We need a five-finger robot hand, right-handed and adult-sized, with its own wrist. The buyer runs remotely steered robots in test labs, where they handle bottles, switches and tools made for people. They repair everything themselves, so one failed drive has to be swapped on the robot with hand tools in half an hour, without upsetting the adjustment of the other joints. Count on 100 hands a year.

It should move as a hand does, with 22 joints counting the wrist. The wrist goes at least 40° forwards and back and 20° to each side, and an open hand closes to a fist within 1.5 s. Each fingertip presses with 5 N, on smooth glass too, and the closed hand holds 1 kg with the arm pointing any way. Palm base to middle fingertip is 210 mm at most, and arm flange to fingertip 550 mm. Whatever sits between flange and wrist stays within 130 x 110 mm, plugs aside, so the arm can fold. The arm has 2.3 kg to spare for the hand. Its flange is ISO 9409-1-50-4-M6: four M6 on a 50 mm circle, 31.5 mm pilot, 6 mm dowel. The robot supplies 12 V at 15 A (180 W) and talks RS485. When the cell's stop loop opens, motor power must go. Work is indoors and dry, in eight-hour shifts of mostly light handling.

I'd like the build cost under 6,000 euros. We're a small precision workshop: tooling for the whole product can't pass 5,000 euros, and two people at benches do all the assembly.

## Design

## What 5 N and 1 kg ask of each joint

A straight finger is the worst case. The load sits 93.5 mm from the knuckle (40 + 28 + 25.5), so the knuckle needs 5 N x 93.5 mm = 0.47 N m. The tip joint will follow the middle joint at 0.82, so the middle joint carries both: 5 x (53.5 + 0.82 x 25.5) = 0.37 N m, and 0.39 N m in the thumb with its 32 mm link.

With the arm level, 1 kg in the palm hangs 105 mm from the wrist's lower axis, which makes 1.03 N m. The hand beyond it, an estimated 0.4 kg at 120 mm, adds 0.47 N m. I rate the knuckle at 0.5, the middle joints at 0.4 and the wrist at 2 N m.

## Seventeen motors that do not fit in a palm

A person's fingertip joint follows the one before it, so five of the 22 joints can be coupled and 17 need motors. Five more servos would add 180 g to a hand that is already tight on mass.

The cost aim points to bought bus servos with gearbox and encoder inside. One that gives 0.5 N m measures 20 x 34 x 23 mm. Fifteen take 235 cm³, and a palm of 98 x 34 x 70 mm has 233 cm³ in all. The motors therefore go into a box below the wrist and pull tendons.

In the box, a single bank of three lanes needs six rows at a 50 mm pitch, which makes the hand about 650 mm long. A fourth lane still leaves five rows and about 600 mm, and a fifth takes the 88 mm box to 136 mm, over the limit. Two banks of three lanes and three rows fit: nine drives on the left, eight on the right.

## Thirty tendons through a moving wrist

Each digit drive pulls both ways through two tendons. Run bare over pulleys, all thirty would need guiding at both wrist axes, and every wrist movement would pull on the fingers. Wound sheaths with a PTFE liner avoid that but cost pull. At a friction of 0.09 and an estimated 441° of bends, half is left: 0.5 N m on a spool of 4 mm radius gives 125 N, and 125 x 0.5 x 8 mm = 0.5 N m at the knuckle.

The middle joint's pulley is only 6 mm in radius, and its tendons cross the knuckle over idlers that take about 8%. With an estimated 480° of bends, the same spool would leave it 0.32 N m, too little. One of 3.25 mm radius gives 0.4 N m.

Tendons are 0.8 mm UHMWPE braid, which tolerates such small spools. It breaks at 850 N and sees about 190 N at peak, a factor of 4.5 in straight braid. A knot can cost it half its strength or more, though the spool's dead turn leaves only 0.57 of the pull there. Knotted ends and wear on the small spools are to be tested. The wrist uses 1.2 mm braid, with spools of 6 mm and pulleys of 18 mm radius.

The sheaths cross close to both wrist axes in two bundles. Under the box top each lies in a bow with 12 mm bends, which gives out length as the wrist moves.

## Joints inside a 17 mm finger

The links are PA12. Knuckles turn on two 3 x 8 x 4 ball bearings, middle and tip joints on two 3 x 6 x 2.5. Each 3 mm hardened pin is held in the link that carries the tongue. The middle joint's tongue is only 5.2 mm wide, so flanged brass sleeves spread the pin's load over 7 mm of plastic instead of 3 mm. Spread, thumb swing and thumb tilt turn on polymer bushes, because there the pin goes in last.

Two crossed cords tie each tip to its middle joint, so it is driven both ways. Each has a screw tensioner, reached through the grip cap. The caps are NBR rubber for smooth glass.

When the knuckle bends, the middle joint's tendons wind on or off their idlers at a radius of 5.5 mm, so the controller turns that spool by a further 5.5/3.25 = 1.69 times the knuckle's angle. A fist then asks 203° + 152° = 355° of it, about 1 s at 60 rpm.

## Two wrist axes with the sheaths running through

Axes that cross in one point would save 40 mm of length, but the cross would fill the space the sheaths need. I set the forward bend 40 mm above the sideways tilt, with an open yoke between. A wrist servo's 1 N m at a radius of 6 mm gives 167 N. After an estimated 259° of sheath, 111 N is left, and 111 x 18 mm = 2 N m.

Tilt turns on 20 x 27 x 4 bearings. Their journals are that large because three M3 heads on a 12 mm circle go down through them. Bend turns on 6 x 13 x 5 bearings. Solid shoulders stop the wrist about 3° past its ±25° and ±45°.

## A drive that comes out after one screw

Servo, spool, outboard bearing and tendon adjuster sit on one bracket as a cartridge. The sheaths end on that same bracket, so tendon pull closes inside it. With a side cover off (eight screws), one M3 frees a cartridge through its window in the motor frame. Only its own two tendons are slackened.

The frames are 1.9 mm 5052 sheet between milled lids. The 0.91 mm covers are screwed to both lids at the rear and brace the box against shear. A separate adapter bolts to the arm first, as the arm's M6 heads would be out of reach under a closed box. Four M4 from below then hold the hand, outside the arm's 63 mm flange.

## A hundred a year on 5,000 euros of tooling

Injection tools for over a dozen different plastic pieces are out of reach, so links, palm and trims are sintered. Their pin and bearing bores are sintered 0.6 mm small and reamed in a jig. The money goes into a small mould for the grip caps and one extrusion die, from which all 17 brackets are sawn. Most wrist parts and the lids are milled or turned from 6061, which needs no mould or die.

## Power, stop and heat

Five leads feed three digit servos each, and each wrist servo has its own. At their current limits the motors draw 15 x 0.75 + 2 x 1.8 = 14.85 A, and the electronics up to 0.3 A, 15.15 A in all. The controller therefore holds the motors' sum to 14.5 A. Two switches in series on the power board feed the motors, each on its own channel of the stop loop, as a single one that fails closed would keep them live. The first also needs the controller's consent, the second that of two thermal switches, one glued to each motor frame. These open at 50 °C, because metal at about 51 °C burns a hand that rests on it for a minute. Such switches commonly scatter by 5 °C either way, so each is tried on a heated plate first, and one that opens above 50 °C is not fitted. A 30 mm fan cools the box.

## Order of assembly

Digits and cartridges are built at the bench. The frames go onto the base plate, then the wrist, with box top and palm base already on it. Palm sections and digits follow. Sheaths are laid through the wrist and the back cover closes the palm. The cartridges then go in from outside and are wound at mid-travel. Box covers and badge come last.

## Check against the brief

- 22 joints: met, 5 x 4 in the digits and 2 in the wrist. Wrist travel: met, ±45° and ±25° for ±40° and ±20°.
- Fist in 1.5 s: met by calculation, about 1 s at the servos' stated speed.
- 5 N at each fingertip: not shown. The thumb needs 0.39 of 0.4 N m and the knuckles 0.47 of 0.5, on estimated bends and friction. Before release the bends must be counted along the drawn sheaths; a joint that falls short needs a larger pulley or a stronger servo. Sheath friction and grip on glass are to be tested.
- 1 kg: by calculation the wrist needs about 1.5 of its 2 N m; the sheaths' stiffness and the grasp are to be tested.
- Palm base to fingertip: met, 194 mm of 210 with the metal base's lip. Flange to fingertip: met, 497 mm of 550.
- Section below the wrist: met, 117 x 98 mm of 130 x 110 with screw heads and badge.
- 2.3 kg: missed. I estimate 1.98 (box) + 0.157 (yoke) + 0.216 (palm) + 0.185 (digits) + 0.11 (9 m of sheath) = 2.65 kg. Covers, lids, saddle and wrist rings, 0.6 kg together, must lose 0.35 kg, which may cost stiffness. How thin they can get has to be worked out. What they can't give is a question to the buyer: can the arm carry it?
- Flange, 12 V and RS485: met. 15 A: the controller limits the sum to 14.5 + 0.3 = 14.8 A, which holds only if it measures to within 0.2 A. Its error must be measured and the 14.5 A lowered to suit.
- Stop loop: met in function, with two switches on two channels, so if one fails closed the other still cuts the motors. It is not a rated safety function; the cell's risk assessment sets the rating.
- Drive swap in half an hour: to be tested.
- Eight-hour shifts: to be tested. The fan is not sized for all drives at their limits for long. The thermal switches cut motor power when a frame reaches 50 °C; that no spot on the covers is hotter by then is to be tested too.
- Build cost: not costed. Bought servos, sintered plastics and the shared extrusion serve it.
- Tooling: not costed. It comes down to one mould, one die and the jigs for reaming and drilling.
- Two people for 100 hands a year: not worked out; the first hand's assembly must be timed.

Some weak spots remain. There are no brakes, so without power only the gearing holds a pose. At a stop, or when a thermal switch opens, 1 kg could thus drop on someone's foot: the unpowered hold must be tested with that load, and if it slips a fence must keep people from under it, as the 2 mm between the finger servos and the boards hold no brake. The encoders sit in the servos, so sheath friction and tendon stretch lie between them and the joints. Opening the little finger's knuckle may fall about 1% short of its rating in the worst wrist pose. Apart from the ball bearings in the digits nothing is sealed, which suits a dry lab only.

The model that follows has neither brakes nor the lighter parts. I won't release it until the count of bends bears out 5 N at each fingertip, the hand keeps its load without power or the cell is fenced, and the mass is cut or the buyer has confirmed that the arm can carry it.

design.py (build123d, millimetres) builds the pieces and their assembly, and ends with product, the parts list, where each made piece names the folder of its shop programs. Its other words: bodies: what moves as one, the first standing still; joins: how the copies of a body hold; joints: a tree, each at 0 in the pose drawn; couples: gears, screws, belts and cables; cables: drawn only; order: each copy with the way it comes from, and how far; show: about six seconds of the product at work; stands: false if it is held, hung or bolted down; mounted: what a wall, door or bench holds; yearly: how many are made in a year; spec: the ratings, loads, sizes and flows of such a product; drives: what moves each axis; tools: tool points with their payload. Part 1 of 3:

FILE: design.py
"""Tendon-driven right hand: 22 joints, 17 bus servos in a drive box under a two-axis wrist."""
import functools
import math
from collections import defaultdict

from build123d import *


# ---- Drive box
BOX_W, BOX_D, BOX_H, BOX_R = 114, 88, 227, 3
BASE_Z = 7                                            # underside of the base plate, on the flange adapter
BOX_MID = (BASE_Z + BOX_H) / 2
SHEET, PANEL_T, FRAME_T = 0.91, 1.52, 1.9             # covers, connector panel and motor frames
LID_T, LAND_T = 3, 7                                  # flange and land of box top and base plate
WALL_X, WALL_Y = BOX_W / 2 - SHEET, BOX_D / 2 - SHEET
COVER_POST, POST_Y, POST_Z = 18, 35, 19               # clinch standoffs at a frame's corners carry the cover
FRAME_X, FRAME_Y = WALL_X - COVER_POST, 42            # inner face and half width of a motor frame
FRAME_OUT = FRAME_X + FRAME_T
LAND_SCREW, LAND_SCREW_Y, LAND_THREAD = 7, 24, 9      # from a lid's outer face; the frames' screws
LAND_SCREW_Z = (BASE_Z + LAND_SCREW, BOX_H - LAND_SCREW)
SHEAR_SCREW_X = (20.5, 34.5)                          # each cover's rear flange is screwed to both lids, and is the box's shear wall
FRAME_WINDOW = (70, 31, 194.5)                        # width, height and level of the sheaths' way
STRIP_W, SLOT_W = 32, 33                              # front strip, connector panel and the gap between the covers
THROAT, THROAT_FLARE = (40, 26), 1.5                  # way for the sheaths through box top and saddle
FLANGE_PCD, FLANGE_PILOT, FLANGE_DOWEL = 50, 31.5, 6  # tool side of ISO 9409-1-50-4-M6; the four M6 screws and the dowel come with the arm
FLANGE_Z, ADAPTER_BOSS, ADAPTER_SCREW = 3, (60, 52, 8), (27.5, 37)   # mounting face; the boss that locates the box; its screws, outside the arm's 63 mm flange
LID_POCKET, LID_WALL, LID_BOSS, LID_RECESS = (62, 70), 3.5, 8, 1.5   # the lands are pocketed to a wall between their screws' bosses, and the flanges recessed
FAN, FAN_T, FAN_PITCH, FAN_Z, FAN_RECESS = 30, 10, 24, 36, 1.5

# ---- Drives. Each is a cartridge of bracket, servo and spool, which comes out through its window in a motor frame after one screw
ROWS, LANES, WRIST_LANES = (144, 94, 37), (-24, 0, 24), (-13.5, 13.5)                   # servo outputs, in z and y
SERVOS = {"Digit": (20, 34, 23, 9.5, [(8, -6.5), (-8, 21.5)]),                          # width, length, height, output from the end, M2 holes
          "Wrist": (25, 45, 35, 10, [(-10, -7), (10, -7), (-10, 31), (10, 31)])}
SERVO_PILOT, PILOT_PLAY, SPLINE_D = 9, 0.02, {"Digit": 5, "Wrist": 5.9}                 # the boss round a servo's output, and its 25-tooth spline
SPLINE_AT, SPLINE_L, SPLINE_DEPTH, SPLINE_TEETH, SPLINE_PLAY, SPLINE_RELIEF = 3.5, 4, 0.25, 25, 0.02, 0.9
SPOOLS = {"Spool": ("Digit", 4), "Small spool": ("Digit", 3.25), "Wrist spool": ("Wrist", 6)}   # servo and pitch radius
SPOOL_SIZES = {"Digit": (5.8, 2.65, 3.8, 2.8), "Wrist": (8.5, 3.6, 5.4, 4)}             # radius of the flanges; widths of a groove, the middle flange and a knot's pocket
SPOOL_SEAT, SPOOL_SHOULDER, SPOOL_CHEEK, SPOOL_SCREW_SEAT, SPOOL_L, SPOOL_COUNTERBORE = 3.7, 14.4, 0.9, 15.2, 18.6, 5.9
SPOOL_RISE = SPLINE_AT + SPLINE_L - SPOOL_SEAT        # a spool is screwed down on the spline's end face, clear of the shaft's step
ANCHOR_SKEW, ANCHOR_DIP, SPOOL_WRAP = 30, 10, 540     # slant of the necks to the knots; a tendon's wrap at mid-travel, of which one turn stays dead
SPOOL_BEARINGS, BEARING_FLANGE = {"Digit": (8, 12, 3.5, 13.6), "Wrist": (12, 18, 4, 19.5)}, 0.8   # MF128 and F6701; a spool passes through its bearing's seat
BRACKETS = {"Digit": (21, 7.5, 16, 3.65), "Wrist": (26, 10.2, 18, 6)}                   # width of the plate, radius of the ear, top of the bridge, offset of the sheaths
PLATE_T, BRIDGE_UNDER, EAR_AT = 2, 10, SPOOL_RISE + SPOOL_SHOULDER + 0.3
FOOT_UNDER, FOOT_STEP, FOOT_SCREW, FOOT_TOE = -11, 6.7, -16, -19.5                      # a bracket's foot stands on its window's sill and reaches round to the frame's outer face
FOOT_W = {"Digit": 9, "Wrist": 14}
SERVO_X = FRAME_OUT - FOOT_STEP
DRIVE_WINDOWS = {"Digit": (21.8, 40), "Wrist": (66, 46.5)}                              # the two wrist drives share theirs
PASS_Y, PASS_PITCH = 8.8, 2.3                         # the lower rows' sheaths pass between the brackets
ADJUSTER_THREAD, ADJUSTER_D, ADJUSTER_HEAD, ADJUSTER_OUT, SET_SCREW_L, SET_SCREW_DROP = 10, 7.8, 4, 2, 3, 3
BOW_Z, BOW_R, BOW_SPARE = 172, 12, 3                  # where the sheaths' service bows start, their bends, and what is left when wrist and finger draw most
STANDOFF, STANDOFF_Y, STANDOFF_RISE, BOARD_T, BOARD_W, BOARD_EDGE = 30, 37.5, 34, 1.6, 83, 4
BOARD_SPAN = {"Power board": 100, "Controller board": 50}                               # between a board's standoffs
FUSE_Y, INLET_Y, STOP_Y, BUS_Y = -37.5, -19, 3.5, 0     # main fuse and sockets along the boards' rear edges
PLUG_MID = 5.6                                        # above its board, the middle of an MC 1,5-ST-3,81 screw plug, which stands in the connector panel
LEAD_R = 7                                            # bends of the service loop in a lead from servo to servo
BAY_X, BAY_W, CHAIN_PITCH = -33, 89, 12               # seven servo sockets face a bay in the power board's front edge
LINK_X, FAN_X = {"Power board": -6, "Controller board": -22}, -29.5                     # link sockets on the upper edges, fan socket on the lower
ROPE, WRIST_ROPE = 0.8, 1.2                           # tendons of pre-stretched UHMWPE braid, breaking at 850 and 1750 N
SHEATH, WRIST_SHEATH = 2, 3                           # wound steel sheaths with a PTFE liner; the wrist's ferrules step down to the seats
SEAT_D, SEAT_L, PASS_D = 2.6, 4, 2.8                  # seats and passages for the sheaths' 2.5 mm ferrules
ROPE_HOLE = 1.4                                       # behind a seat; a digit's liner runs on to its end
SINTER_STOCK = 0.1                                    # seats, necks and pilot holes are sintered, and drawn, this much under the drill that finishes them
REAM_STOCK = 0.6                                      # reamed bores are drawn finished, and sintered this much smaller
GROOVE_W, NECK_D, KNOT_D, KNOT_DROP = 1.3, 1.2, 2.8, 1.6   # a digit's tendon leaves its groove through a neck, to a knot in an open pocket

# ---- Wrist
TILT_Z = BOX_H + 30
TILT_TO_BEND, BEND_TO_PALM = 40, 13
BEND_Z = TILT_Z + TILT_TO_BEND
PALM_Z = BEND_Z + BEND_TO_PALM
WRIST_R, WRIST_FLANGE, WRIST_GROOVE = 18, 19, 1.5     # rope pulleys
WRIST_NECK, WRIST_KNOT_D, BEND_NECK_L = 1.6, 4, 5     # the ropes' ways to their knots, and the knots' pockets
TILT_BOLLARD, TILT_SLOT = 4, 1.7                      # a tilt rope turns into its pulley on this radius, in a slot
RING_R, RING_Y, RING_T, RING_POCKET, RING_DOME = 36.5, 21, 15, 21, (7, 12)
RING_SCREW, RING_DOWELS, SADDLE_SCREW = (29.5, -11), [(12, -25.5), (-8, -25.5)], (26, 16.5)
SADDLE_HOLLOW = (64, 24, 15)                          # pocket in the saddle's foot
BADGE_R, BADGE_T, BADGE_SCREWS, NOTCH_W, NOTCH_Z, NOTCH_DEEP = 30, 13, (30.5, -27), 21, 26.5, 4
SADDLE_FOOT, SADDLE_SLOPE, HORN_Z, GUSSET_X, GUSSET_Y = 48, 54, -3, 34, 10
YOKE_Y, YOKE_GAP, LUG_R, YOKE_FLOOR, BRIDGE_Z = 20.5, 12, 16, 18.5, 6
ARM_IN, ARM_OUT, ARM_R = 39, 49, 9
BEND_STOP = (5, 9)                                    # shoulders on the arms, along the palm base's underside
TIE_SCREW, TIE_THREAD = (27.2, 23.7), 7               # screws on the yoke's slopes, for the ties of the sheath bundles
YOKE_WINDOW = (13, 16, 16)                            # centre, width, depth
JOURNAL_D, JOURNAL_PCD, TILT_GROOVE, TILT_BEARING = 20.01, 12, 3, 7
PILOT_D, PILOT_L, BEND_SEAT = 6, 4, 13.03             # the journals' pilots and the bend bearings' slip-fit seats
BEND_BOSS, BEND_RECESS = 38.7, 42.45                  # the palm base's bosses clear the arms by 0.3, the bearings' flanges their recesses by 0.15
PALM_W, PALM_D, PALM_R, LIP_T, LIP_CHAMFER, PALM_LUG = 98, 34, 13, 3.5, 2.5, (29, 38.2)
LIP_CENTRE, LIP_SLOT = 8, 1.6                         # the lip's chamfers run out here, and the pulley's groove runs on through it
SPIGOT_IN, SPIGOT_H, TRAY, TRAY_Z = 2.7, 9, (60, 21), 1
PALM_WINDOW, GUIDE_X, GUIDE_Y = (16.5, 19, 19), (10, 14.4, 18.8, 23.2), (-6.6, -2.2, 2.2, 6.6)
PULLEY_W, PULLEY_FLAT, PULLEY_BORE, PULLEY_SCREW, PULLEY_THREAD = 10, 10.5, 6, 5.5, 9
AXLE_D, AXLE_HEAD, AXLE_JOURNAL, AXLE_RELIEF, AXLE_TIP = 5.99, 3, -7.6, -9.1, -14.6
BEND_ROPE_X, BEND_ROPE_Y = 1.6, 2.5                   # where the bend ropes leave the yoke's bridge

# ---- Palm: finger roots (x, y, z, fan angle, turn about the finger) and the foot of each finger's lobe (x, y, half width, half depth)
ROOTS = {"index": (46.5, -1, 67, 13, -8), "middle": (16.5, 3, 71, 1, 0), "ring": (-14, 1, 67, -6, 12), "little": (-43.5, -5, 53, -17, 22)}
LOBES = {"index": (24, 0, 25, 17), "middle": (8, 3, 14, 12), "ring": (-6, 4, 14, 11), "little": (-19, 0, 30, 17.5)}
THUMB_AT, THUMB_LEAN = (26, -22, 39), 14
MOUND_R, MOUND_TOP, MOUND_FLARE = 19.5, -27, 0.5
PALM_WALL, DECK_T, SEAM = 2.2, 8, 0.3                 # wall and deck
PALM_SEAM = [(2, -2), (0.5, 12), (-3.5, 26), (-4.5, 38), (-1, 53), (0.3, 66), (0.4, 82)]
COVER_Y, COVER_TOP = 5, [(-70, 34), (-30, 44), (-22, 55), (30, 58), (70, 50)]   # back cover
BASE_SCREWS, BASE_SCREW_Z = (-32, -10, 24), 4.5
COVER_SCREWS = {"little": [(-43.5, 18), (-45, 31)], "thumb": [(44, 15), (51, 46)]}
COVER_SEAT_Y, COVER_NUT_Y, POST_D, NUT_POST_D, NUT_POST_Y = 7.5, -9.5, 7.2, 10, -5      # the cover's posts swell round the nut traps
SOLE_X, SOLE_H, SOLE_SCREWS = 31, 10, {"little": [(-35, -2.5)], "thumb": [(36, -1.5), (36, 6.5)]}   # each palm section's sole is screwed down on the spigot

# ---- Digits
LINK_D, JOINT_W, KNUCKLE_W, THUMB_JOINT_W = 17, 20, 24.6, 30
FIRST_L, MIDDLE_L, TIP_L = 40, 28, 28
THUMB_OFFSET, THUMB_BASE_L, THUMB_OUTER_L, THUMB_ROLL = 25, 32, 32, -122
COLLAR_W, COLLAR_D, COLLAR_R, COLLAR_H, COLLAR_FLOOR = 29, 27, 9, 6.5, 2.6
COLLAR_SPIGOT, COLLAR_SCREW = (25, 21, 5, 2.5), (7.5, 6)
SPREAD_Z, KNUCKLE_RISE, BLOCK_W, BLOCK_D, BLOCK_TOP = 7.5, 15.5, 23.2, 20, 8
CHEEK_R, TONGUE_R, KNUCKLE_R, BARREL_R, BARREL_L, CAP_R = 6, 6.5, 8.7, 11, 28, 14.5
PIP_TONGUE, DIP_TONGUE, IDLER_GAP, KNUCKLE_TONGUE, THUMB_TONGUE, THUMB_FORK = 2.6, 5.4, 2.9, 5.3, 6, 9.5    # half widths
PLAY, RELIEF, TIGHT, LEAD = 0.3, 0.4, 0.03, 0.3       # side play, radial relief, interference of reamed press fits, lead-in
KNUCKLE_PITCH, PIP_PITCH, DIP_PITCH, CORD_PITCH, IDLER_PITCH, SWING_PITCH = 8, 6, 5, 4.1, 5.5, 10.5   # tendon radii
KNUCKLE_X, PIP_X, CORD_X, TIP_CORD_X, IDLER_X, THUMB_TILT_X, SWING_Z, THUMB_SLOT_Z = 10.4, 1.15, 4.3, 4, 1.4, 4.5, 9, 3.5   # tendon planes
IDLER_R, IDLER_W, IDLER_GROOVE, IDLER_BORE, CRADLE_R = 6.2, 2.7, 1.7, 3.1, 6.45   # a cradle holds the idlers within the lead-in of their pin
COUPLING = CORD_PITCH / DIP_PITCH
KNUCKLE_KNOT, SWING_KNOT, SPREAD_KNOT, TILT_LEAVES = 42, 160, 28, (45, 180)   # angles at which the tendons are anchored
CROSS_Y, POCKET_W, POCKET_Y, SLEEVE_D, SLEEVE_BORE, SLEEVE_L = -4.2, 4.6, -1.2, 3.2, 2.3, 4.2   # a link's cross screw, and the sleeve on it in the face pocket
CROSS_SEAT, FIRST_CROSS, MIDDLE_CROSS, TIP_CROSS = 4.2, 16.5, 12, 11          # its head's seat; its place along each link, in the middle link from the far end
STOP_Z, TENSION_SEAT = 14.8, 20.9                     # the return cord's stop, and the heads of both tension screws in the tip link
FLEX_STOP, FLEX_LEAVES, FLEX_BEND, FLEX_SLANT = (3.8, 13.5), 105, 4, 14   # the flexing cord's stop, and its way there from the pulley
PIN_SLEEVE, PIN_SLEEVE_FLANGE, PIN_SLEEVE_BORE = (7, 2.4), (8.5, 0.5), 2.98   # brass sleeves spread a pin's load in the narrow tongues
PIN_D, BUSH_D, BUSH_L, BUSH_FLANGE, BUSH_PROUD = 3, 4.5, 3, (7.5, 0.75), 0.1  # flanged plain bushes, where the pin goes in last
BEARINGS = {"Digit": (6, 2.5), "Knuckle": (8, 4)}     # MR63 and 693 on m6 pins; their light press in the inner rings is drawn size on size
PINS = {"knuckle": 22, "joint": 18, "thumb": 28, "dowel": 10}
KNURLED, KNURL_L = {"Spread pin": 26, "Swing pin": 10, "Tilt pin": 18}, 2.5   # pins that only PA12 holds are knurled at the end that goes in last
SPREAD, KNUCKLE, PIP, DIP, SWING, THUMB_TILT, WRIST_TILT, WRIST_BEND = 15, 90, 110, 90, (-20, 70), 53, 25, 45   # ranges
OVERRUN = 3                                           # hard stops lie about this far past the ranges

POSE = {"index": (9, 5, 0), "middle": (2, 0, 0), "ring": (-11, 53, 69), "little": (-4, 34, 90), "thumb": (28, 47, 70)}

ADD, CUT, KEEP = Mode.ADD, Mode.SUBTRACT, Mode.INTERSECT
X, Y, Z = Vector(1, 0, 0), Vector(0, 1, 0), Vector(0, 0, 1)
SIDES = (-1, 1)


# ---------------------------------------------------------------- features
def polar(r, angle):
    return r * math.cos(math.radians(angle)), r * math.sin(math.radians(angle))


def tan(angle):
    return math.tan(math.radians(angle))


def facing(at, way):
    return Plane(origin=Vector(at), z_dir=Vector(way)).location


def rod(a, b, d, mode=ADD):
    a, b = Vector(a), Vector(b)
    add(Solid.make_cylinder(d / 2, (b - a).length, Plane(a, z_dir=b - a)), mode=mode)


def bore(a, b, d):
    rod(a, b, d, CUT)


def slab(xs, ys, zs, mode=ADD, at=Location()):
    add(at * Solid.make_box(*(abs(b - a) for a, b in (xs, ys, zs)), Plane((min(xs), min(ys), min(zs)))), mode=mode)


def outline(points):
    """A face through corners (u, v) or, rounded, (u, v, radius)."""
    face = Face(Wire.make_polygon([p[:2] for p in points]))
    for p in points:
        if len(p) == 3:
            face = face.fillet_2d(p[2], [min(face.vertices(), key=lambda v: math.dist((v.X, v.Y), p[:2]))])
    return face


def pad(w, h, r, u=0, v=0):
    return outline([(u + a * w / 2, v + b * h / 2, r) for a, b in ((-1, -1), (1, -1), (1, 1), (-1, 1))])


def hexagon(across):
    return outline([polar(across / math.sqrt(3), a) for a in range(0, 360, 60)])


def both_sides(half):
    return half + [(-p[0], *p[1:]) for p in half[::-1] if p[0]]


def prism(face, axis, a, b, mode=ADD, at=Location()):
    """Extrudes a face drawn in (y, z), (x, z) or (x, y) from a to b along the axis X, Y or Z."""
    plane = Plane.YZ if axis is X else Plane.XZ if axis is Y else Plane.XY
    add(at * Solid.extrude(Pos(axis * a) * (plane * face), axis * (b - a)), mode=mode)


def turned(profile, at=(0, 0, 0), way=Z, mode=ADD, frame=Location()):
    """Revolves corners (radius, height[, rounding]) about the line through at along way."""
    add(frame * facing(at, way) * Solid.revolve(Plane.XZ * outline(profile), 360, Axis.Z), mode=mode)


def disc(r0, r1, a, b, mode=ADD, at=Location(), way=X):
    turned([(r0, a), (r1, a), (r1, b), (r0, b)], way=way, mode=mode, frame=at)


def hole(at, way, d, deep, point=False, lead=0.0, frame=Location()):
    """A hole into the face at at; point: it ends in the drill's cone; lead: its mouth is chamfered."""
    mouth = [(d / 2 + lead, 0), (d / 2, lead)] if lead else [(d / 2, 0)]
    turned([(0, 0), *mouth, (d / 2, deep), (0, deep + point * d / 2 / tan(59))], at, way, CUT, frame)


def tapped(at, way, d, deep):
    """A blind thread, with the tap drill three pitches deeper."""
    core = {2: 1.6, 2.5: 2.05, 3: 2.5}[d] / 2
    floor = deep + 6 * (d / 2 - core)
    turned([(0, 0), (d / 2, 0), (d / 2, deep), (core, deep), (core, floor), (0, floor + core / tan(59))], at, way, CUT)


def on_pulley(x, r, angle):
    return Vector(x, *polar(r, angle))


def groove(pitch, x, sector, rim, at=Location(), wide=GROOVE_W):
    """A tendon's groove round the X axis, between the two angles of sector."""
    section = outline([(x - wide / 2, pitch - ROPE / 2), (x + wide / 2, pitch - ROPE / 2), (x + wide / 2, rim), (x - wide / 2, rim)])
    add(at * Rot(sector[0], 0, 0) * Solid.revolve(section, sector[1] - sector[0], Axis.X), mode=CUT)


def bearing_seats(kind, face, outer, at=Location()):
    """Two ball bearings' seats from outside, their shoulders on the outer rings, and the pin's clearance between them."""
    d, width = BEARINGS[kind]
    r, inner = (d - TIGHT) / 2, outer - width
    half = [(d / 2 - 0.65, inner), (r, inner), (r, face - LEAD), (r + LEAD, face), (r + LEAD, face + 1), (0, face + 1)]
    turned([(a, -b) for a, b in half[::-1]] + half, way=X, mode=CUT, frame=at)


BUSH_RECESS = BUSH_FLANGE[0] + 0.2, BUSH_FLANGE[1] - BUSH_PROUD


def bush_seats(face, way):
    """Two bushes' seats with the recesses for their flanges, and the pin's clearance between them."""
    r, recess, floor, inner = (BUSH_D - TIGHT) / 2, BUSH_RECESS[0] / 2, face - BUSH_RECESS[1], face - BUSH_L - 0.2
    half = [(PIN_D / 2 + 0.2, inner), (r, inner), (r, floor - LEAD), (r + LEAD, floor), (recess, floor), (recess, face + 1), (0, face + 1)]
    turned([(a, -b) for a, b in half[::-1]] + half, way=way, mode=CUT)


def pin_hole(half, at=Location(), way=X):
    r = (PIN_D - TIGHT) / 2
    turned([(0, -half), (r + LEAD, -half), (r, LEAD - half), (r, half - LEAD), (r + LEAD, half), (0, half)], way=way, mode=CUT, frame=at)


def sleeve_seats(half, at=Location()):
    """The bore for a pin's two sleeves, with the recesses for their flanges."""
    r, recess, floor = (PIN_SLEEVE[0] - TIGHT) / 2, PIN_SLEEVE_FLANGE[0] / 2 + 0.15, half - PIN_SLEEVE_FLANGE[1]
    side = [(r, floor - 0.2), (r + 0.2, floor), (recess, floor), (recess, half), (0, half)]
    turned([(a, -b) for a, b in side[::-1]] + side, way=X, mode=CUT, frame=at)


def drill(ways, stock=0.0, mode=CUT):
    """ways: start, end and diameter of straight holes."""
    for a, b, d in ways:
        rod(a, b, d - stock, mode)


def seat_ways(mouth, toward, reach, behind=2):
    """A sheath's seat with the room behind its mouth, and the tendon's hole beyond it."""
    mouth, way = Vector(mouth), (Vector(toward) - Vector(mouth)).normalized()
    return [(mouth - way * behind, mouth + way * SEAT_L, SEAT_D), (mouth + way * SEAT_L, mouth + way * reach, ROPE_HOLE)]


def moved(frame, ways):
    return [(spot(frame, a), spot(frame, b), d) for a, b, d in ways]


def spot(frame, point=(0, 0, 0)):
    return (frame * Pos(point)).position


def chord_neck(x, pitch, angle, sense, length):
    """The neck that runs on a chord from a pulley's groove to a knot inside its rim."""
    knot = on_pulley(x, pitch - KNOT_DROP, angle)
    return knot + on_pulley(0, length, angle + 90 * sense), knot, NECK_D


def knot_pocket(knot, way, deep, at=Location()):
    """A pocket round knot that opens along way, where it is reached with the joints pinned."""
    bore(spot(at, Vector(knot) - way * (KNOT_D / 2)), spot(at, Vector(knot) + way * deep), KNOT_D)


def tangent(point, centre, r, side):
    """The angle on a pulley at which a rope from point meets it."""
    u, v = point[0] - centre[0], point[1] - centre[1]
    return math.degrees(math.atan2(v, u) + side * math.acos(r / math.hypot(u, v)))


# ---------------------------------------------------------------- fingers
CORD_ANGLE = {n: math.degrees(math.asin((CORD_PITCH + DIP_PITCH) / n)) for n in (MIDDLE_L, THUMB_OUTER_L)}
BLOCK_RUNS = [[(Vector(s * 9.2, -s * 7, -2.2), Vector(s * KNUCKLE_X, -s * KNUCKLE_PITCH, KNUCKLE_RISE)) for s in (1, -1)],   # knuckle: flexor, extensor
              [(Vector(s * 5.2, -s * IDLER_PITCH, -3.2), Vector(s * IDLER_X, -s * IDLER_PITCH, 6.5)) for s in (1, -1)]]     # middle joint
GUIDE_TOP = 9                                         # the middle joint's liners end here, upright in their idlers' planes
HORN_SLOT = 1.9                                       # in the cradle's front horn, for the flexor when the knuckle is closed
HEEL_BACK, HEEL_BRIDGE, HEEL_TOP = 8.5, 6.7, KNUCKLE_RISE - 0.2   # the knuckle's extension stop: both heels, and a bridge between them behind the idlers


def end_faces(length, start=None, end=None, reach=16):
    """The room that a link may take: sloped in front by half of each joint's flexion, square behind as the stop."""
    slope = lambda flexion: reach * tan((flexion + OVERRUN) / 2)
    stop = reach * tan(OVERRUN / 3)
    low = [(-reach, slope(start)), (0, 0), (reach, stop)] if start else [(-reach, -30), (reach, -30)]
    high = [(reach, length - stop), (0, length), (-reach, length - slope(end))] if end else [(reach, length), (-reach, length)]
    return outline(low + high)


def fork(at, tongue, tongue_r, width, pin):
    """Two round cheeks with their bearings."""
    inner = tongue + PLAY
    disc(0, tongue_r + RELIEF, -inner, inner, CUT, at)
    for s in SIDES:
        turned([(0, inner), (CHEEK_R, inner), (CHEEK_R, width / 2, 2.2), (0, width / 2)], way=X * s, frame=at)
    bearing_seats("Digit", width / 2, pin / 2, at)


CORD_KNOTS = Vector(CORD_X, CORD_PITCH, -7.6), Vector(-CORD_X - 0.6, 5.6, -CORD_PITCH)    # of the flexing and the return cord
CORD_NECKS = [(on_pulley(CORD_X, CORD_PITCH, 0), CORD_KNOTS[0], NECK_D), (CORD_KNOTS[1], on_pulley(-CORD_X, CORD_PITCH, 270), NECK_D)]


def cord_pulleys(at):
    """The fixed pulleys of the two coupling cords, which leave them on a tangent to knots in the link's back."""
    for s, knot in zip((1, -1), CORD_KNOTS):
        groove(CORD_PITCH, s * CORD_X, (0, 270), CHEEK_R + 0.2, at)
        knot_pocket(knot, Y, 9, at)
    drill(moved(at, CORD_NECKS), SINTER_STOCK)


def tongue(half, r):
    for s in SIDES:
        disc(0, CHEEK_R + RELIEF, s * half, s * 10, CUT)
    disc(0, r, -half, half)


def cross_pilot(z, side):
    """The cross screw cuts its thread in both walls of the pocket, and carries the tendon's pull in double shear."""
    return (side * CROSS_SEAT, CROSS_Y, z), (-side * 9, CROSS_Y, z), 1.7


def to_pocket(leaves, toward):
    """A tendon's way from its tangent on a pulley into the face pocket."""
    bore(leaves + (toward - leaves).normalized() * 2.7, toward, 2)


def face_pocket(z0, z1, cross_z, side):
    """The long pocket in a link's face, with room for a tendon's eye round the cross screw's sleeve, and the screw's counterbore."""
    slab((-POCKET_W / 2, POCKET_W / 2), (-10, POCKET_Y), (z0, z1), CUT)
    bore((-POCKET_W / 2, CROSS_Y, cross_z), (POCKET_W / 2, CROSS_Y, cross_z), SLEEVE_D + 2 * ROPE + 0.4)
    bore((side * CROSS_SEAT, CROSS_Y, cross_z), (side * 9, CROSS_Y, cross_z), 6)


SPREAD_PIN_END = COLLAR_D / 2 - KNURLED["Spread pin"] - 0.2
COLLAR_WAYS = [way for s in SIDES for way in seat_ways((s * KNUCKLE_PITCH, 0, -COLLAR_SPIGOT[3]), (s * KNUCKLE_PITCH, 0, 0), 6)]


def make_finger_collar():
    w, d, r, deep = COLLAR_SPIGOT
    with BuildPart() as collar:
        prism(pad(COLLAR_W, COLLAR_D, COLLAR_R), Z, 0, 12)
        prism(outline(both_sides([(15, -1), (15, COLLAR_H), (10, COLLAR_H), (0, 21, 12)])), Y, -15, 15, KEEP)
        prism(outline(both_sides([(14, -1), (14, 9.8), (11.5, 12.3)])), X, -15, 15, KEEP)
        slab((-15, 15), (-BLOCK_D / 2 - PLAY, BLOCK_D / 2 + PLAY), (COLLAR_H, 13), CUT)
        prism(pad(BLOCK_W + 1.4, BLOCK_D + 2 * PLAY, 3.5), Z, COLLAR_FLOOR, COLLAR_H, CUT)
        prism(pad(32, 32, 1) - pad(COLLAR_W - 0.8, COLLAR_D - 0.8, COLLAR_R - 0.4), Z, 0.9, 1.4, CUT)   # the line round its foot
        prism(pad(w, d, r), Z, -deep, 0)
        hole((0, COLLAR_D / 2, SPREAD_Z), -Y, PIN_D - TIGHT, COLLAR_D / 2 - SPREAD_PIN_END, True, LEAD)
        hole((0, -COLLAR_D / 2, SPREAD_Z), Y, NECK_D, 1)                                     # to knock the pin out
        for s in SIDES:
            prism(pad(7.8, 5, 2.2, s * 7.1, -s * 6.3), Z, -3, 3, CUT)             # way for two sheaths
            screw = Vector(s * COLLAR_SCREW[0], s * COLLAR_SCREW[1], COLLAR_FLOOR)
            hole(screw, -Z, 4.3, COLLAR_FLOOR)
            hole(screw, -Z, 2.4, 6)
        drill(COLLAR_WAYS, SINTER_STOCK)
    return collar.part


BLOCK_WAYS = [way for run in BLOCK_RUNS[0] for way in seat_ways(*run, 14)]
BLOCK_WAYS += [way for mouth, knee in BLOCK_RUNS[1] for way in (*seat_ways(mouth, knee, (knee - mouth).length + 0.3), (knee + Z * 4.5, knee - Z * 0.6, ROPE_HOLE + 0.2))]


def make_finger_knuckle_block():
    knuckle = Pos(0, 0, KNUCKLE_RISE)
    with BuildPart() as block:
        prism(outline([(0, -4.7, 4.5), (BLOCK_W / 2, -1.5), (BLOCK_W / 2, BLOCK_TOP, 4.5), (-BLOCK_W / 2, BLOCK_TOP, 4.5), (-BLOCK_W / 2, -1.5)]), Y, -BLOCK_D / 2, BLOCK_D / 2)
        prism(pad(BLOCK_W + 0.6, BLOCK_D + 0.6, 3.8), Z, -6, 9, KEEP)
        disc(0, KNUCKLE_R + RELIEF, -13, 13, CUT, knuckle)
        prism(outline(both_sides([(7.1, 5), (7.1, GUIDE_TOP), (4.4, GUIDE_TOP), (4.4, 10.4)])), X, -IDLER_GAP, IDLER_GAP)
        disc(0, CRADLE_R, -IDLER_GAP, IDLER_GAP, CUT, knuckle)
        slab((-IDLER_GAP, IDLER_GAP), (HEEL_BRIDGE, HEEL_BACK), (5, HEEL_TOP))
        for s in SIDES:
            disc(0, TONGUE_R, s * IDLER_GAP, s * KNUCKLE_TONGUE, at=knuckle)
            slab((s * IDLER_GAP, s * KNUCKLE_TONGUE), (-4.4, HEEL_BACK), (5, HEEL_TOP))       # its heel is the extension stop
            slab((s * 10.2, s * 13), (-2, 2), (1, 5.4), CUT)
            arc = [(s * u, v) for u, v in (polar(KNUCKLE_PITCH - ROPE / 2, a) for a in (-25, 0, SPREAD_KNOT))]   # the spread tendon's groove and its knot's pocket
            edge = [arc[2], (s * 13, arc[2][1]), (s * 13, arc[0][1]), arc[0]]
            prism(Face(Wire([Edge.make_three_point_arc(*arc), *map(Edge.make_line, edge, edge[1:])])), Y, -0.5, 0.5, CUT)
            bore((s * 5.5, 0, arc[2][1]), (s * 13, 0, arc[2][1]), KNOT_D)
        slab((IDLER_X - HORN_SLOT / 2, IDLER_X + HORN_SLOT / 2), (-8, 0), (GUIDE_TOP - 0.6, 11), CUT)
        drill(BLOCK_WAYS, SINTER_STOCK)
        sleeve_seats(KNUCKLE_TONGUE, knuckle)
        bush_seats(BLOCK_D / 2, Y)
    return block.part


KNUCKLE_NECKS = [chord_neck(s * KNUCKLE_X, KNUCKLE_PITCH, KNUCKLE_KNOT, s, 7) for s in (1, -1)]
FIRST_WAYS = KNUCKLE_NECKS + moved(Pos(0, 0, FIRST_L), CORD_NECKS) + [cross_pilot(FIRST_CROSS, -1)]


def make_finger_first_link():
    inner, top = KNUCKLE_TONGUE + PLAY, Pos(0, 0, FIRST_L)
    with BuildPart() as link:
        rod((0, 0, 0.1), (0, 0, FIRST_L), LINK_D)
        prism(end_faces(FIRST_L, end=PIP), X, -10, 10, KEEP)
        prism(outline([(0, -1), (-9, 13.3), (-12, -1)]), X, -10, 10, CUT)
        disc(0, TONGUE_R + 0.5, -inner, inner, CUT)
        for s, (_, knot, _) in zip((1, -1), KNUCKLE_NECKS):
            turned([(0, inner), (KNUCKLE_R, inner), (KNUCKLE_R, KNUCKLE_W / 2 - 0.4), (KNUCKLE_R - 0.4, KNUCKLE_W / 2), (0, KNUCKLE_W / 2)], way=X * s)
            groove(KNUCKLE_PITCH, s * KNUCKLE_X, (KNUCKLE_KNOT + 28, KNUCKLE_KNOT + 332), KNUCKLE_R + 0.5, wide=1.6)
            knot_pocket(knot, X * s, 3)
            slab((s * 11.5, s * 13), (-1.7, 1.7), (-5.8, 5.8), CUT)
            for angle in (135, 205):                                                         # notches across the groove's inner flange
                slab((s * (KNUCKLE_X - 1.7), s * KNUCKLE_X), (KNUCKLE_PITCH, KNUCKLE_R + 0.5), (-0.6, 0.6), CUT, Rot(angle, 0, 0))
            bore((s * PIP_X, -s * 5.6, 2), (s * PIP_X, -s * 5.6, FIRST_L - 1), 2.2)          # middle joint's tendons
        bearing_seats("Knuckle", KNUCKLE_W / 2, PINS["knuckle"] / 2)
        fork(top, PIP_TONGUE, TONGUE_R, JOINT_W, PINS["joint"])
        cord_pulleys(top)
        bore((0, -5.75, 29), (0, -5.75, 35), 4.2)
        slab((-3.6, 3.6), (-10, -7.2), (13, 27), CUT)
        face_pocket(14, 23, FIRST_CROSS, -1)                                                 # the flexor rolls over its sleeve
        drill([*KNUCKLE_NECKS, cross_pilot(FIRST_CROSS, -1)], SINTER_STOCK)
    return link.part


def extensor_angle(length):
    """Where the middle joint's extensor leaves its pulley for the cross screw."""
    return tangent((CROSS_Y, length - MIDDLE_CROSS), (0, 0), PIP_PITCH, -1)


def flexor_knot(hand):
    return Vector(hand * PIP_X, 6.6, PIP_PITCH)


def extensor_way(length, hand):
    return on_pulley(-hand * PIP_X, PIP_PITCH, extensor_angle(length)), Vector(-hand * PIP_X, CROSS_Y, length - MIDDLE_CROSS)


def middle_ways(length, hand):
    """hand: the side on which the flexor runs."""
    (y0, z0), (y1, z1) = polar(CORD_PITCH, CORD_ANGLE[length]), polar(DIP_PITCH, CORD_ANGLE[length])
    cords = [(Vector(s * CORD_X, s * y0, z0), Vector(s * TIP_CORD_X, -s * y1, length - z1), 1.5) for s in SIDES]   # the crossed coupling cords
    return [(flexor_knot(hand), on_pulley(hand * PIP_X, PIP_PITCH, 90), NECK_D), *cords, cross_pilot(length - MIDDLE_CROSS, -1)]


def middle_link(length, hand):
    x = hand * PIP_X
    with BuildPart() as link:
        rod((0, 0, 0), (0, 0, length), LINK_D)
        prism(end_faces(length, PIP, DIP, 10), X, -10, 10, KEEP)
        tongue(PIP_TONGUE, TONGUE_R)
        sleeve_seats(PIP_TONGUE)
        fork(Pos(0, 0, length), DIP_TONGUE, CHEEK_R, JOINT_W, PINS["joint"])
        groove(PIP_PITCH, x, (90, 330), TONGUE_R + 0.6)
        groove(PIP_PITCH, -x, (110, 388 + extensor_angle(length)), TONGUE_R + 0.6)
        to_pocket(*extensor_way(length, hand))
        knot_pocket(flexor_knot(hand), Y, 3)
        prism(outline([(2.6, PIP_PITCH), (2.6, 6.5), (-9, 11.4), (-9, PIP_PITCH)]), X, x - GROOVE_W / 2, x + GROOVE_W / 2, CUT)   # clears the flexor at full flexion
        bore((0, -6.6, 6.8), (0, -8.8, 13), 4.2)
        face_pocket(length - 16.5, length - 9.5, length - MIDDLE_CROSS, -1)                   # the extensor's eye lies round its sleeve
        bore((0, -6.3, length - 11), (0, -6.3, length - 5), 2.2)
        drill(middle_ways(length, hand), SINTER_STOCK)
    return link.part


def make_finger_middle_link():
    return middle_link(MIDDLE_L, 1)


DOME_Z, CAP_HOLE, KEY_HOLE = TIP_L - LINK_D / 2, 5, 1.8
CAP_LIP = (2.4, TENSION_SEAT + 2.1, 1)                                # bore, level and thickness of the lip that keeps the front tension screw captive
APRON_T, APRON_PROUD, APRON_Z, WINDOW_TOP = 1, 0.2, 9.3, 18.5         # the grip cap's rubber runs down the tip's face, on both sides of the pocket
APRON_STEPS = (33, APRON_Z), (50, 14.6)                               # half angle and lower edge, beside and above the cross screw
FLEX_PLANE = Pos(TIP_CORD_X, 0, DIP_PITCH) * Rot(0, -FLEX_SLANT, 0) * Pos(0, 0, -DIP_PITCH)
FLEX_CORNER = FLEX_STOP[0], (DIP_PITCH - FLEX_STOP[0] * polar(1, FLEX_LEAVES)[0]) / polar(1, FLEX_LEAVES)[1]
RETURN_TO = Vector(-1.5, CROSS_Y + (SLEEVE_D + ROPE) / 2, STOP_Z)
RETURN_ANGLE = tangent((RETURN_TO.Y, RETURN_TO.Z), (0, 0), DIP_PITCH, -1)
TIP_WAYS = [cross_pilot(TIP_CROSS, 1)]


@functools.cache
def apron(gap):
    with BuildPart() as rubber:
        for angle, z in APRON_STEPS:
            half, inner, outer = angle + math.degrees(2 * gap / LINK_D), LINK_D / 2 - APRON_T - gap, LINK_D / 2 + APRON_PROUD
            section = outline([(inner, z - gap), (outer, z - gap), (outer, DOME_Z), (inner, DOME_Z)])
            add(Rot(0, 0, -90 - half) * Solid.revolve(Plane.XZ * section, 2 * half, Axis.Z))
    return rubber.part


def make_finger_tip_link():
    (y, z), half, floor = FLEX_CORNER, ROPE / 2, DIP_PITCH - ROPE / 2
    way = [polar(floor, FLEX_LEAVES), polar(DIP_PITCH + half, FLEX_LEAVES), (y - half, z + half * tan(FLEX_LEAVES / 2 - 15), FLEX_BEND - half), (y - half, FLEX_STOP[1]),
           (y + 1.4, FLEX_STOP[1]), (y + 1.4, 9), (10, 9), (10, floor), (0, floor)]
    with BuildPart() as link:
        rod((0, 0, 0), (0, 0, DOME_Z), LINK_D)
        prism(end_faces(DOME_Z + 1, DIP, reach=10), X, -10, 10, KEEP)
        add(apron(0.05), mode=CUT)
        tongue(DIP_TONGUE, CHEEK_R)
        pin_hole(DIP_TONGUE)
        for screw in (CROSS_Y, y):                                                           # the tension screws' bosses locate the cap
            rod((0, screw, DOME_Z), (0, screw, TENSION_SEAT), CAP_HOLE - 0.1)
            bore((0, screw, STOP_Z), (0, screw, TENSION_SEAT), 2.3)
        groove(DIP_PITCH, TIP_CORD_X, (90, 330), CHEEK_R + 0.1)
        groove(DIP_PITCH, -TIP_CORD_X, (110, 392 + RETURN_ANGLE), CHEEK_R + 0.3)
        to_pocket(on_pulley(-TIP_CORD_X, DIP_PITCH, RETURN_ANGLE), RETURN_TO)
        prism(outline(way), X, -0.7, 0.7, CUT, FLEX_PLANE)                                   # the flexing cord turns up to its eye on the rear cord stop
        face_pocket(APRON_Z - 0.05, DOME_Z - 1, TIP_CROSS, 1)                                # the return cord runs over the front cord stop to its eye on the sleeve
        slab((-POCKET_W / 2, POCKET_W / 2), (POCKET_Y, y + SLEEVE_D / 2 + ROPE + 0.2), (APRON_Z - 0.05, DOME_Z - 1), CUT)
        bore((0, -6, 5), (0, -6, 10), 1.8)
        drill(TIP_WAYS, SINTER_STOCK)
    return link.part


def make_finger_grip_cap():
    with BuildPart() as cap:
        Sphere(LINK_D / 2, arc_size1=0, align=(Align.CENTER, Align.CENTER, Align.MIN))
        add(Pos(0, 0, -DOME_Z) * apron(0))
        slab((-POCKET_W / 2, POCKET_W / 2), (-10, 0), (-DOME_Z, WINDOW_TOP - DOME_Z), CUT)
        for y, key in ((CROSS_Y, CAP_LIP[0]), (FLEX_STOP[0], KEY_HOLE)):
            hole((0, y, 0), Z, CAP_HOLE, CAP_LIP[1] - DOME_Z)
            hole((0, y, 0), Z, key, LINK_D)
        hole((0, CROSS_Y, sum(CAP_LIP[1:]) - DOME_Z), Z, CAP_HOLE, LINK_D)
    return cap.part


def make_idler():
    r, w, g, floor, b = IDLER_R, IDLER_W / 2, IDLER_GROOVE / 2, IDLER_PITCH - ROPE / 2, IDLER_BORE / 2
    half = [(b, w - LEAD), (b + LEAD, w), (r, w), (r, g), (floor, g)]
    with BuildPart() as idler:
        turned(half + [(u, -v) for u, v in half[::-1]])
    return idler.part


def make_cord_sleeve():
    with BuildPart() as sleeve:
        disc(SLEEVE_BORE / 2, SLEEVE_D / 2, -SLEEVE_L / 2, SLEEVE_L / 2)
    return sleeve.part


def make_pin_sleeve():
    (d, length), (flange, thick), b = PIN_SLEEVE, PIN_SLEEVE_FLANGE, PIN_SLEEVE_BORE / 2
    with BuildPart() as sleeve:                                                              # knurled outside
        turned([(b, 0.2), (b + 0.2, 0), (d / 2 - 0.2, 0), (d / 2, 0.2), (d / 2, length - thick), (flange / 2, length - thick), (flange / 2, length), (b + 0.2, length), (b, length - 0.2)])
    return sleeve.part


def make_spread_pin():
    return make_pin(KNURLED["Spread pin"])


def make_swing_pin():
    return make_pin(KNURLED["Swing pin"])


def make_tilt_pin():
    return make_pin(KNURLED["Tilt pin"])


def make_cord_stop():
    with BuildPart() as stop:                                                                # an M2 barrel nut that tightens a coupling cord
        disc(0, SLEEVE_D / 2, -SLEEVE_L / 2, SLEEVE_L / 2)
        bore((0, 0, -2), (0, 0, 2), 2)
    return stop.part


# ---------------------------------------------------------------- thumb
THUMB_HUB = Pos(0, -THUMB_OFFSET, 0)
THUMB_KNUCKLE = Pos(0, 0, THUMB_BASE_L) * Rot(0, 0, THUMB_ROLL)
CAP_CHORD, CAP_BOSS, CAP_TOP, CAP_LEDGE, FAIRING_X = 9, 3.2, 6.4, 3, 4.5


def pivot_run(x, side, r):
    """Mouth of a sheath's seat in the pivot block, and where its tendon meets the pulley of radius r."""
    mouth = (-4, side * THUMB_SLOT_Z)
    angle = tangent(mouth, (-THUMB_OFFSET, 0), r, side)
    y, z = polar(r, angle)
    return (x, *mouth), (x, y - THUMB_OFFSET, z), angle


PIVOT_RUNS = [[pivot_run(-s * x, s, r) for s in (1, -1)] for x, r in ((THUMB_TILT_X, KNUCKLE_PITCH), (IDLER_X, IDLER_PITCH))]
UPRIGHT = Rot(0, -90, 0)                                                                     # its X is the swing axis
SWING_NECKS = [chord_neck(s * SWING_Z, SWING_PITCH, SWING_KNOT, s, 14.3) for s in (1, -1)]
PIVOT_WAYS = moved(UPRIGHT, SWING_NECKS) + [way for mouth, toward, _ in sum(PIVOT_RUNS, []) for way in seat_ways(mouth, toward, 9, 17)]
HEEL_Z = 3.5                                                                                 # the base link's underside, which meets the tilt stops


def make_thumb_pivot_block():
    half, plate = BARREL_L / 2, BARREL_L / 2 - 0.5
    with BuildPart() as block:
        turned([(0, -THUMB_OFFSET + CAP_CHORD + PLAY), (18, -THUMB_OFFSET + CAP_CHORD + PLAY), (17.6, -8, 20), (14.4, -2), (0, -2)], (FAIRING_X, 0, 0), Y)
        slab((-20, 0.3 - THUMB_FORK), (-20, 0), (-14, 14), KEEP)                             # the fairing behind the cap
        turned([(0, -half), (BARREL_R, -half, 3.2), (BARREL_R, half, 3.2), (0, half)])
        for s in SIDES:
            xs = s * (THUMB_TONGUE + PLAY), s * THUMB_FORK
            disc(0, plate, *xs, at=THUMB_HUB)
            prism(outline([(-THUMB_OFFSET, -plate), (-17, -plate), (-3, -11), (-3, 11), (-17, plate), (-THUMB_OFFSET, plate)]), X, *xs)
        disc(0, 4, -THUMB_FORK - CAP_BOSS, -THUMB_FORK, at=THUMB_HUB)
        for tilt, s, reach in ((-OVERRUN, -1, 13), (THUMB_TILT + OVERRUN, 1, 15)):           # webs between the plates stop the tilt
            web = outline([(s * (KNUCKLE_R + 0.5), HEEL_Z), (s * reach, HEEL_Z), (s * reach, -1), (s * (KNUCKLE_R + 0.7), HEEL_Z - 0.9)])
            prism(web, X, -THUMB_TONGUE - PLAY, THUMB_TONGUE + PLAY, at=THUMB_HUB * Rot(90 - tilt, 0, 0))
        for s, (_, knot, _) in zip((1, -1), SWING_NECKS):
            groove(SWING_PITCH, s * SWING_Z, (SWING_KNOT + 22, SWING_KNOT + 338), SWING_PITCH + 2.2, UPRIGHT, 1.4)
            knot_pocket(knot, X * s, 6, UPRIGHT)
            slab((-12, 12), (-4, 12), (s * (THUMB_SLOT_Z - 1.6), s * (THUMB_SLOT_Z + 1.6)), CUT)
        prism(pad(24, 16, 1, 0, 4) - pad(2 * BARREL_R - 4, 2 * BARREL_R - 4, BARREL_R - 2.01), Z, -0.6, 0.6, CUT)   # the barrel's third, shallow slot
        bush_seats(half, Z)                                                                  # the swing pins are driven in between them to free the thumb
        drill(PIVOT_WAYS, SINTER_STOCK)
        hole((THUMB_FORK, -THUMB_OFFSET, 0), -X, PIN_D - TIGHT, 24, lead=LEAD)
    return block.part

def make_thumb_cap():
    with BuildPart() as cap:
        with BuildSketch(Plane.XZ):
            with BuildLine():
                Polyline((0, CAP_TOP), (0, 0), (CAP_R, 0), (CAP_R, 1))
                TangentArc((0, CAP_TOP), (CAP_R, 1), tangent=(1, 0))
            make_face()
        revolve(axis=Axis.Z)
        slab((-15, 15), (CAP_CHORD, 15), (-1, 7), CUT)
        hole((0, 0, 0), Z, 8.5, CAP_BOSS)
        hole((0, 0, 0), Z, 2.4, 7)
        hole((0, 0, CAP_BOSS + 1.1), Z, 4.6, 4)
    return cap.part


def tilt_neck(side, angle):
    """A tilt tendon leaves its pulley on a tangent, to a knot in the link's cone."""
    leaves = on_pulley(-side * THUMB_TILT_X, KNUCKLE_PITCH + (NECK_D - ROPE) / 2, angle)
    return leaves, leaves + on_pulley(0, 14.2, angle + 90 * side), NECK_D


TILT_NECKS = [tilt_neck(s, angle) for s, angle in zip((1, -1), TILT_LEAVES)]
THUMB_BASE_WAYS = TILT_NECKS + moved(THUMB_KNUCKLE, CORD_NECKS)


def make_thumb_base_link():
    with BuildPart() as link:
        turned([(0, HEEL_Z), (13.2, HEEL_Z), (10, THUMB_BASE_L), (0, THUMB_BASE_L)])
        prism(end_faces(0, end=PIP), X, -15, 15, KEEP, THUMB_KNUCKLE)
        for s in SIDES:
            disc(0, CAP_R + 0.5, s * THUMB_TONGUE, s * 15, CUT)
        turned([(CAP_R, THUMB_FORK), (CAP_R + CAP_LEDGE, THUMB_FORK + 1), (CAP_R + CAP_LEDGE, 15), (CAP_R, 15)], way=-X, mode=CUT)   # the ledge round the cap
        disc(0, CRADLE_R, -IDLER_GAP, IDLER_GAP, CUT)
        for s, angle, (leaves, knot, _), out in zip((1, -1), TILT_LEAVES, TILT_NECKS, (-X, -Y)):
            disc(0, KNUCKLE_R, -s * IDLER_GAP, -s * THUMB_TONGUE)
            groove(KNUCKLE_PITCH, -s * THUMB_TILT_X, sorted((angle, angle - s * 200)), KNUCKLE_R + 1)
            knot_pocket(knot + (knot - leaves).normalized(), out, 9)
            bore((-s * IDLER_X, s * IDLER_PITCH, 0), spot(THUMB_KNUCKLE, (-s * PIP_X, -s * PIP_PITCH, 0)), 2.2)
        drill(TILT_NECKS, SINTER_STOCK)
        bush_seats(THUMB_TONGUE, X)
        fork(THUMB_KNUCKLE, PIP_TONGUE, TONGUE_R, THUMB_JOINT_W, PINS["thumb"])
        cord_pulleys(THUMB_KNUCKLE)
        slab((-3, 3), (-12, -5), (-12.5, -9), CUT, THUMB_KNUCKLE)
    return link.part


def make_thumb_outer_link():
    return middle_link(THUMB_OUTER_L, -1)


# ---------------------------------------------------------------- palm
DECKS = {n: Pos(x, y, z) * Rot(0, fan, 0) * Rot(0, 0, turn) for n, (x, y, z, fan, turn) in ROOTS.items()}
MOUND = Pos(THUMB_AT) * Rot(0, THUMB_LEAN, 0)
SOCKET_BACK, SWING_BORE = 14.5, 26
SCOOP, SCOOP_D, SCOOP_L = (-4.5, -14.5), 3, 8.5                                              # from the index deck down into the mound
MOUND_WAYS = [way for s in SIDES for way in seat_ways((s * SWING_PITCH, SOCKET_BACK, s * SWING_Z), (s * SWING_PITCH, 0, s * SWING_Z), SOCKET_BACK - 2)]


def from_rounded(x, y, cx, cy, w, d, r, turn=0):
    """Distance from a rounded rectangle of half sizes w and d."""
    c, s = polar(1, turn)
    u, v = abs((x - cx) * c + (y - cy) * s) - w + r, abs((y - cy) * c - (x - cx) * s) - d + r
    return math.hypot(max(u, 0), max(v, 0)) + min(max(u, v), 0) - r


def blend(a, b, radius):
    return min(a, b) - max(radius - abs(a - b), 0) ** 2 / radius / 4


def from_palm(x, y, z, mound):
    """Distance from the palm's section at height z: four lobes that fan out from the base, and the thumb's mound."""
    gap = from_rounded(x, y, 2, 1, 30 + z / 5, 6, 6)
    for name, (rx, ry, rz, _, turn) in ROOTS.items():
        t = min(z / rz, 1)
        foot, head = (*LOBES[name], LOBES[name][3] - 0.5, 0), (rx, ry, COLLAR_W / 2 + 0.2, COLLAR_D / 2, COLLAR_R, turn)
        gap = blend(gap, from_rounded(x, y, *(a + (b - a) * t for a, b in zip(foot, head))), 7 - z / 30)
    if mound:
        rise = (z - THUMB_AT[2]) * (1.05 if z > THUMB_AT[2] else 0.95)
        cone = (math.hypot(x - THUMB_AT[0], rise) - MOUND_R - MOUND_FLARE * (min(y, -14) - MOUND_TOP)) * 0.9
        gap = blend(gap, -blend(-cone, -max(y + 8, MOUND_TOP - 1.5 - y), 5), 7)
    t = min(max(z - 4, 0) / 24, 1)
    t = t * t * (3 - 2 * t)
    return gap * t + from_rounded(x, y, 0, 0, PALM_W / 2 + z / 6.5, PALM_D / 2, PALM_R) * (1 - t)


def palm_section(z, wall, front, back):
    left, right = -33 - min(z, 57) / 5, 33 + z / 5
    spine = lambda t: (left + (right - left) * t, -3 * min(z / 50, 1) * (1 - t))
    rays = [(spine(1 - k / back), 90) for k in range(back)] + [(spine(0), 90 + k * 15) for k in range(12)]
    rays += [(spine(k / front), 270) for k in range(front)] + [(spine(1), 270 + k * 15) for k in range(12)]
    points = []
    for (x, y), angle in rays[back // 2:] + rays[:back // 2]:
        near, far = 0, 40
        for _ in range(18):
            u, v = polar((near + far) / 2, angle)
            near, far = ((near + far) / 2, far) if from_palm(x + u, y + v, z, not wall) < -wall else (near, (near + far) / 2)
        points.append(Vector(x + u, y + v, z))
    return Wire([Edge.make_spline(points, periodic=True, parameters=list(range(len(points) + 1)))])


def above_decks(drop):
    """All that lies above the four finger decks, lowered by drop."""
    edge = lambda name, u: tuple((Pos(ROOTS[name][:3]) * Rot(0, ROOTS[name][3], 0) * Pos(u, 0, -drop)).position)[::2]
    ring, middle, index = edge("ring", -15.3 + drop / 3), edge("middle", -15.2), edge("index", -15.2)
    on = lambda name, x: (x, edge(name, 0)[1] - (x - edge(name, 0)[0]) * tan(ROOTS[name][3]))
    return outline([edge("little", -30), on("little", ring[0] + 0.9), ring, on("ring", middle[0]), middle, on("middle", index[0]), index, edge("index", 30), (80, 100), (-80, 100)])


@functools.cache
def palm_skin():
    with BuildPart() as skin:
        add(Solid.make_loft([palm_section(z, 0, 36, 24) for z in range(0, 77, 4)]))
        prism(above_decks(0), Y, -40, 40, CUT)
        slab((-10, 60), (MOUND_TOP, -40), (5, 70), CUT)
    return skin.part


@functools.cache
def palm_shell():
    """The hollow palm, from which its two sections and the back cover are cut."""
    with BuildPart() as room:
        add(Solid.make_loft([palm_section(z, PALM_WALL + max(20 - z, 0) / 6, 24, 20) for z in range(8, 73, 8)]))
        prism(above_decks(DECK_T), Y, -40, 40, CUT)
        slab((-14.5, 14.5), (-10, SOCKET_BACK), (-17, 17), CUT, MOUND)
        for x, z in sum(COVER_SCREWS.values(), []):
            bore((x, -30, z), (x, 30, z), POST_D)
            bore((x, -30, z), (x, NUT_POST_Y, z), NUT_POST_D)
        for s in SIDES:
            slab((s * SOLE_X, s * 70), (-30, COVER_Y - 2 * SEAM), (0, SPIGOT_H + SOLE_H), CUT)
    inset = SPIGOT_IN - PLAY
    with BuildPart() as shell:
        add(palm_skin())
        add(room.part, mode=CUT)
        prism(pad(PALM_W - 2 * inset, PALM_D - 2 * SPIGOT_IN + 0.1, PALM_R - inset), Z, -1, SPIGOT_H + 0.5, CUT)   # front and back bear on the spigot
        for x in BASE_SCREWS:
            for s in SIDES:
                bore((x, s * 10, BASE_SCREW_Z), (x, s * 20, BASE_SCREW_Z), 2.9)
                bore((x, s * (PALM_D / 2 - 1.2), BASE_SCREW_Z), (x, s * 22, BASE_SCREW_Z), 5)
    return shell.part


def behind_cover_seam(grow):
    return outline([(x, z + grow) for x, z in COVER_TOP] + [(70, -2), (-70, -2)])


@functools.cache
def deck_recess():
    """What a finger's collar needs in its deck: the spigot's recess, ways for six sheaths, and holes for two inserts."""
    w, d, r, deep = COLLAR_SPIGOT
    with BuildPart() as recess:
        prism(pad(w + 0.5, d + 0.5, r + 0.25), Z, -deep, 0.5)
        for s in SIDES:
            prism(pad(7.4, 4.6, 2.2, s * 7.1, -s * 6.3), Z, -DECK_T - 0.4, 0)
            rod((s * KNUCKLE_PITCH, 0, 0), (s * KNUCKLE_PITCH, 0, -DECK_T - 0.4), 3.2)
            rod((s * COLLAR_SCREW[0], s * COLLAR_SCREW[1], 0), (s * COLLAR_SCREW[0], s * COLLAR_SCREW[1], -DECK_T - 0.4), 3)
    return recess.part


def thumb_recess():
    """The thumb's bed in the mound: room for the barrel, the two stops of its swing, the pin holes and the ways for six sheaths."""
    half, inward, outward = BARREL_L / 2 + PLAY, Rot(0, 0, SWING[0] - OVERRUN), Rot(0, 0, SWING[1] + OVERRUN)
    with BuildPart() as recess:
        turned([(0, -22), (18.3, -22), (17.9, -8, 20), (14.7, -1.7), (0, -1.7)], (FAIRING_X, 0, 0), Y, frame=inward)
        slab((-30, 0), (-30, 13), (-half, half), KEEP, inward)
        disc(0, BARREL_R + 0.6, -half, half, way=Z)
        prism(outline([(-THUMB_FORK - PLAY, 0), (-THUMB_FORK - PLAY, -22), (12, -22), (0, 0)]), Z, -half, half, at=inward)
        slab((-20, THUMB_FORK), (-60, 0), (-half, half), at=outward)
        prism(outline([(-9, -8), (THUMB_FORK, -15), (THUMB_FORK, -60), (-9, -60)]), Z, -30, 30, at=outward)
        rod((0, 0, -SWING_BORE - 4), (0, 0, SWING_BORE + 4), PIN_D - TIGHT)
        prism(pad(13, 11, 2, -2.5), Y, 8, SOCKET_BACK + 1)
        drill(MOUND_WAYS, SINTER_STOCK, ADD)
        for s in SIDES:
            slab((-3, 3), (-10, -3.6), (s * (half - 1), s * (half + 3.5)))
    return MOUND * recess.part


def mound_scoop():
    with BuildPart() as scoop:
        turned([(0, -SCOOP_L), (SCOOP_D / 2, -SCOOP_L, SCOOP_D / 2 - 0.1), (SCOOP_D / 2, 1), (0, 1)], (*SCOOP, 0))
    return DECKS["index"] * scoop.part


def palm_front(side, screws, *recesses):
    (x, _), rear = screws[0], screws[-1][1] + 4.5
    with BuildSketch() as half:
        with BuildLine():
            seam = Spline([(x + side * SEAM / 2, z) for x, z in PALM_SEAM])
            Polyline(seam @ 1, (side * 80, PALM_SEAM[-1][1]), (side * 80, PALM_SEAM[0][1]), seam @ 0)
        make_face()
    with BuildPart() as section:
        add(palm_shell())
        add(recesses, mode=CUT)
        prism(half.face(), Y, -40, 40, KEEP)
        prism(behind_cover_seam(SEAM), Y, COVER_Y, 40, CUT)
        prism(pad(8, rear + 11, 2, x, (rear - 11) / 2), Z, SPIGOT_H, SPIGOT_H + SOLE_H)      # the sole
        for u, v in screws:                                                                  # the key reaches them through the deck, under a collar
            bore((u, v, SPIGOT_H), (u, v, 80), 3.4)
    return section.part


def nut_traps(part):
    with BuildPart() as traps:
        for x, z in COVER_SCREWS[part]:
            rod((x, -30, z), (x, 10, z), 2.9)
            slab((x - 2.65, x + 2.65), (-30, COVER_NUT_Y), (z - 2.65, z + 2.65))
    return traps.part


def make_palm_little_side():
    return palm_front(-1, SOLE_SCREWS["little"], nut_traps("little"), DECKS["ring"] * deck_recess(), DECKS["little"] * deck_recess())


def make_palm_thumb_side():
    return palm_front(1, SOLE_SCREWS["thumb"], nut_traps("thumb"), DECKS["index"] * deck_recess(), DECKS["middle"] * deck_recess(), thumb_recess(), mound_scoop())


def make_palm_back_cover():
    with BuildPart() as cover:
        add(palm_shell())
        prism(behind_cover_seam(0), Y, COVER_Y, 40, KEEP)
        for x, z in sum(COVER_SCREWS.values(), []):
            bore((x, 0, z), (x, 30, z), 2.9)
            bore((x, COVER_SEAT_Y, z), (x, 30, z), 5)
    return cover.part


# ---------------------------------------------------------------- wrist
def spigot_outline():
    return pad(PALM_W - 2 * SPIGOT_IN, PALM_D - 2 * SPIGOT_IN, PALM_R - SPIGOT_IN)


BEND_LEAVES, SOLE_THREAD, BASE_THREAD = math.degrees(math.asin(PULLEY_FLAT / WRIST_R)), 7.5, 5.5


def bend_anchor(side):
    """A bend rope leaves its pulley on a tangent at the flat, and runs straight on through the palm base: that point, its way, and its knot's seat."""
    y, z = polar(WRIST_R, BEND_LEAVES)
    leaves, way = Vector(0, side * y, z - BEND_TO_PALM), Vector(0, -side * z, y) / WRIST_R
    return leaves, way, leaves + way * BEND_NECK_L


BEND_WAYS = [run for leaves, way, seat in map(bend_anchor, SIDES) for run in ((seat + way * 8, seat, WRIST_KNOT_D), (seat, leaves - way * 1.5, WRIST_NECK))]
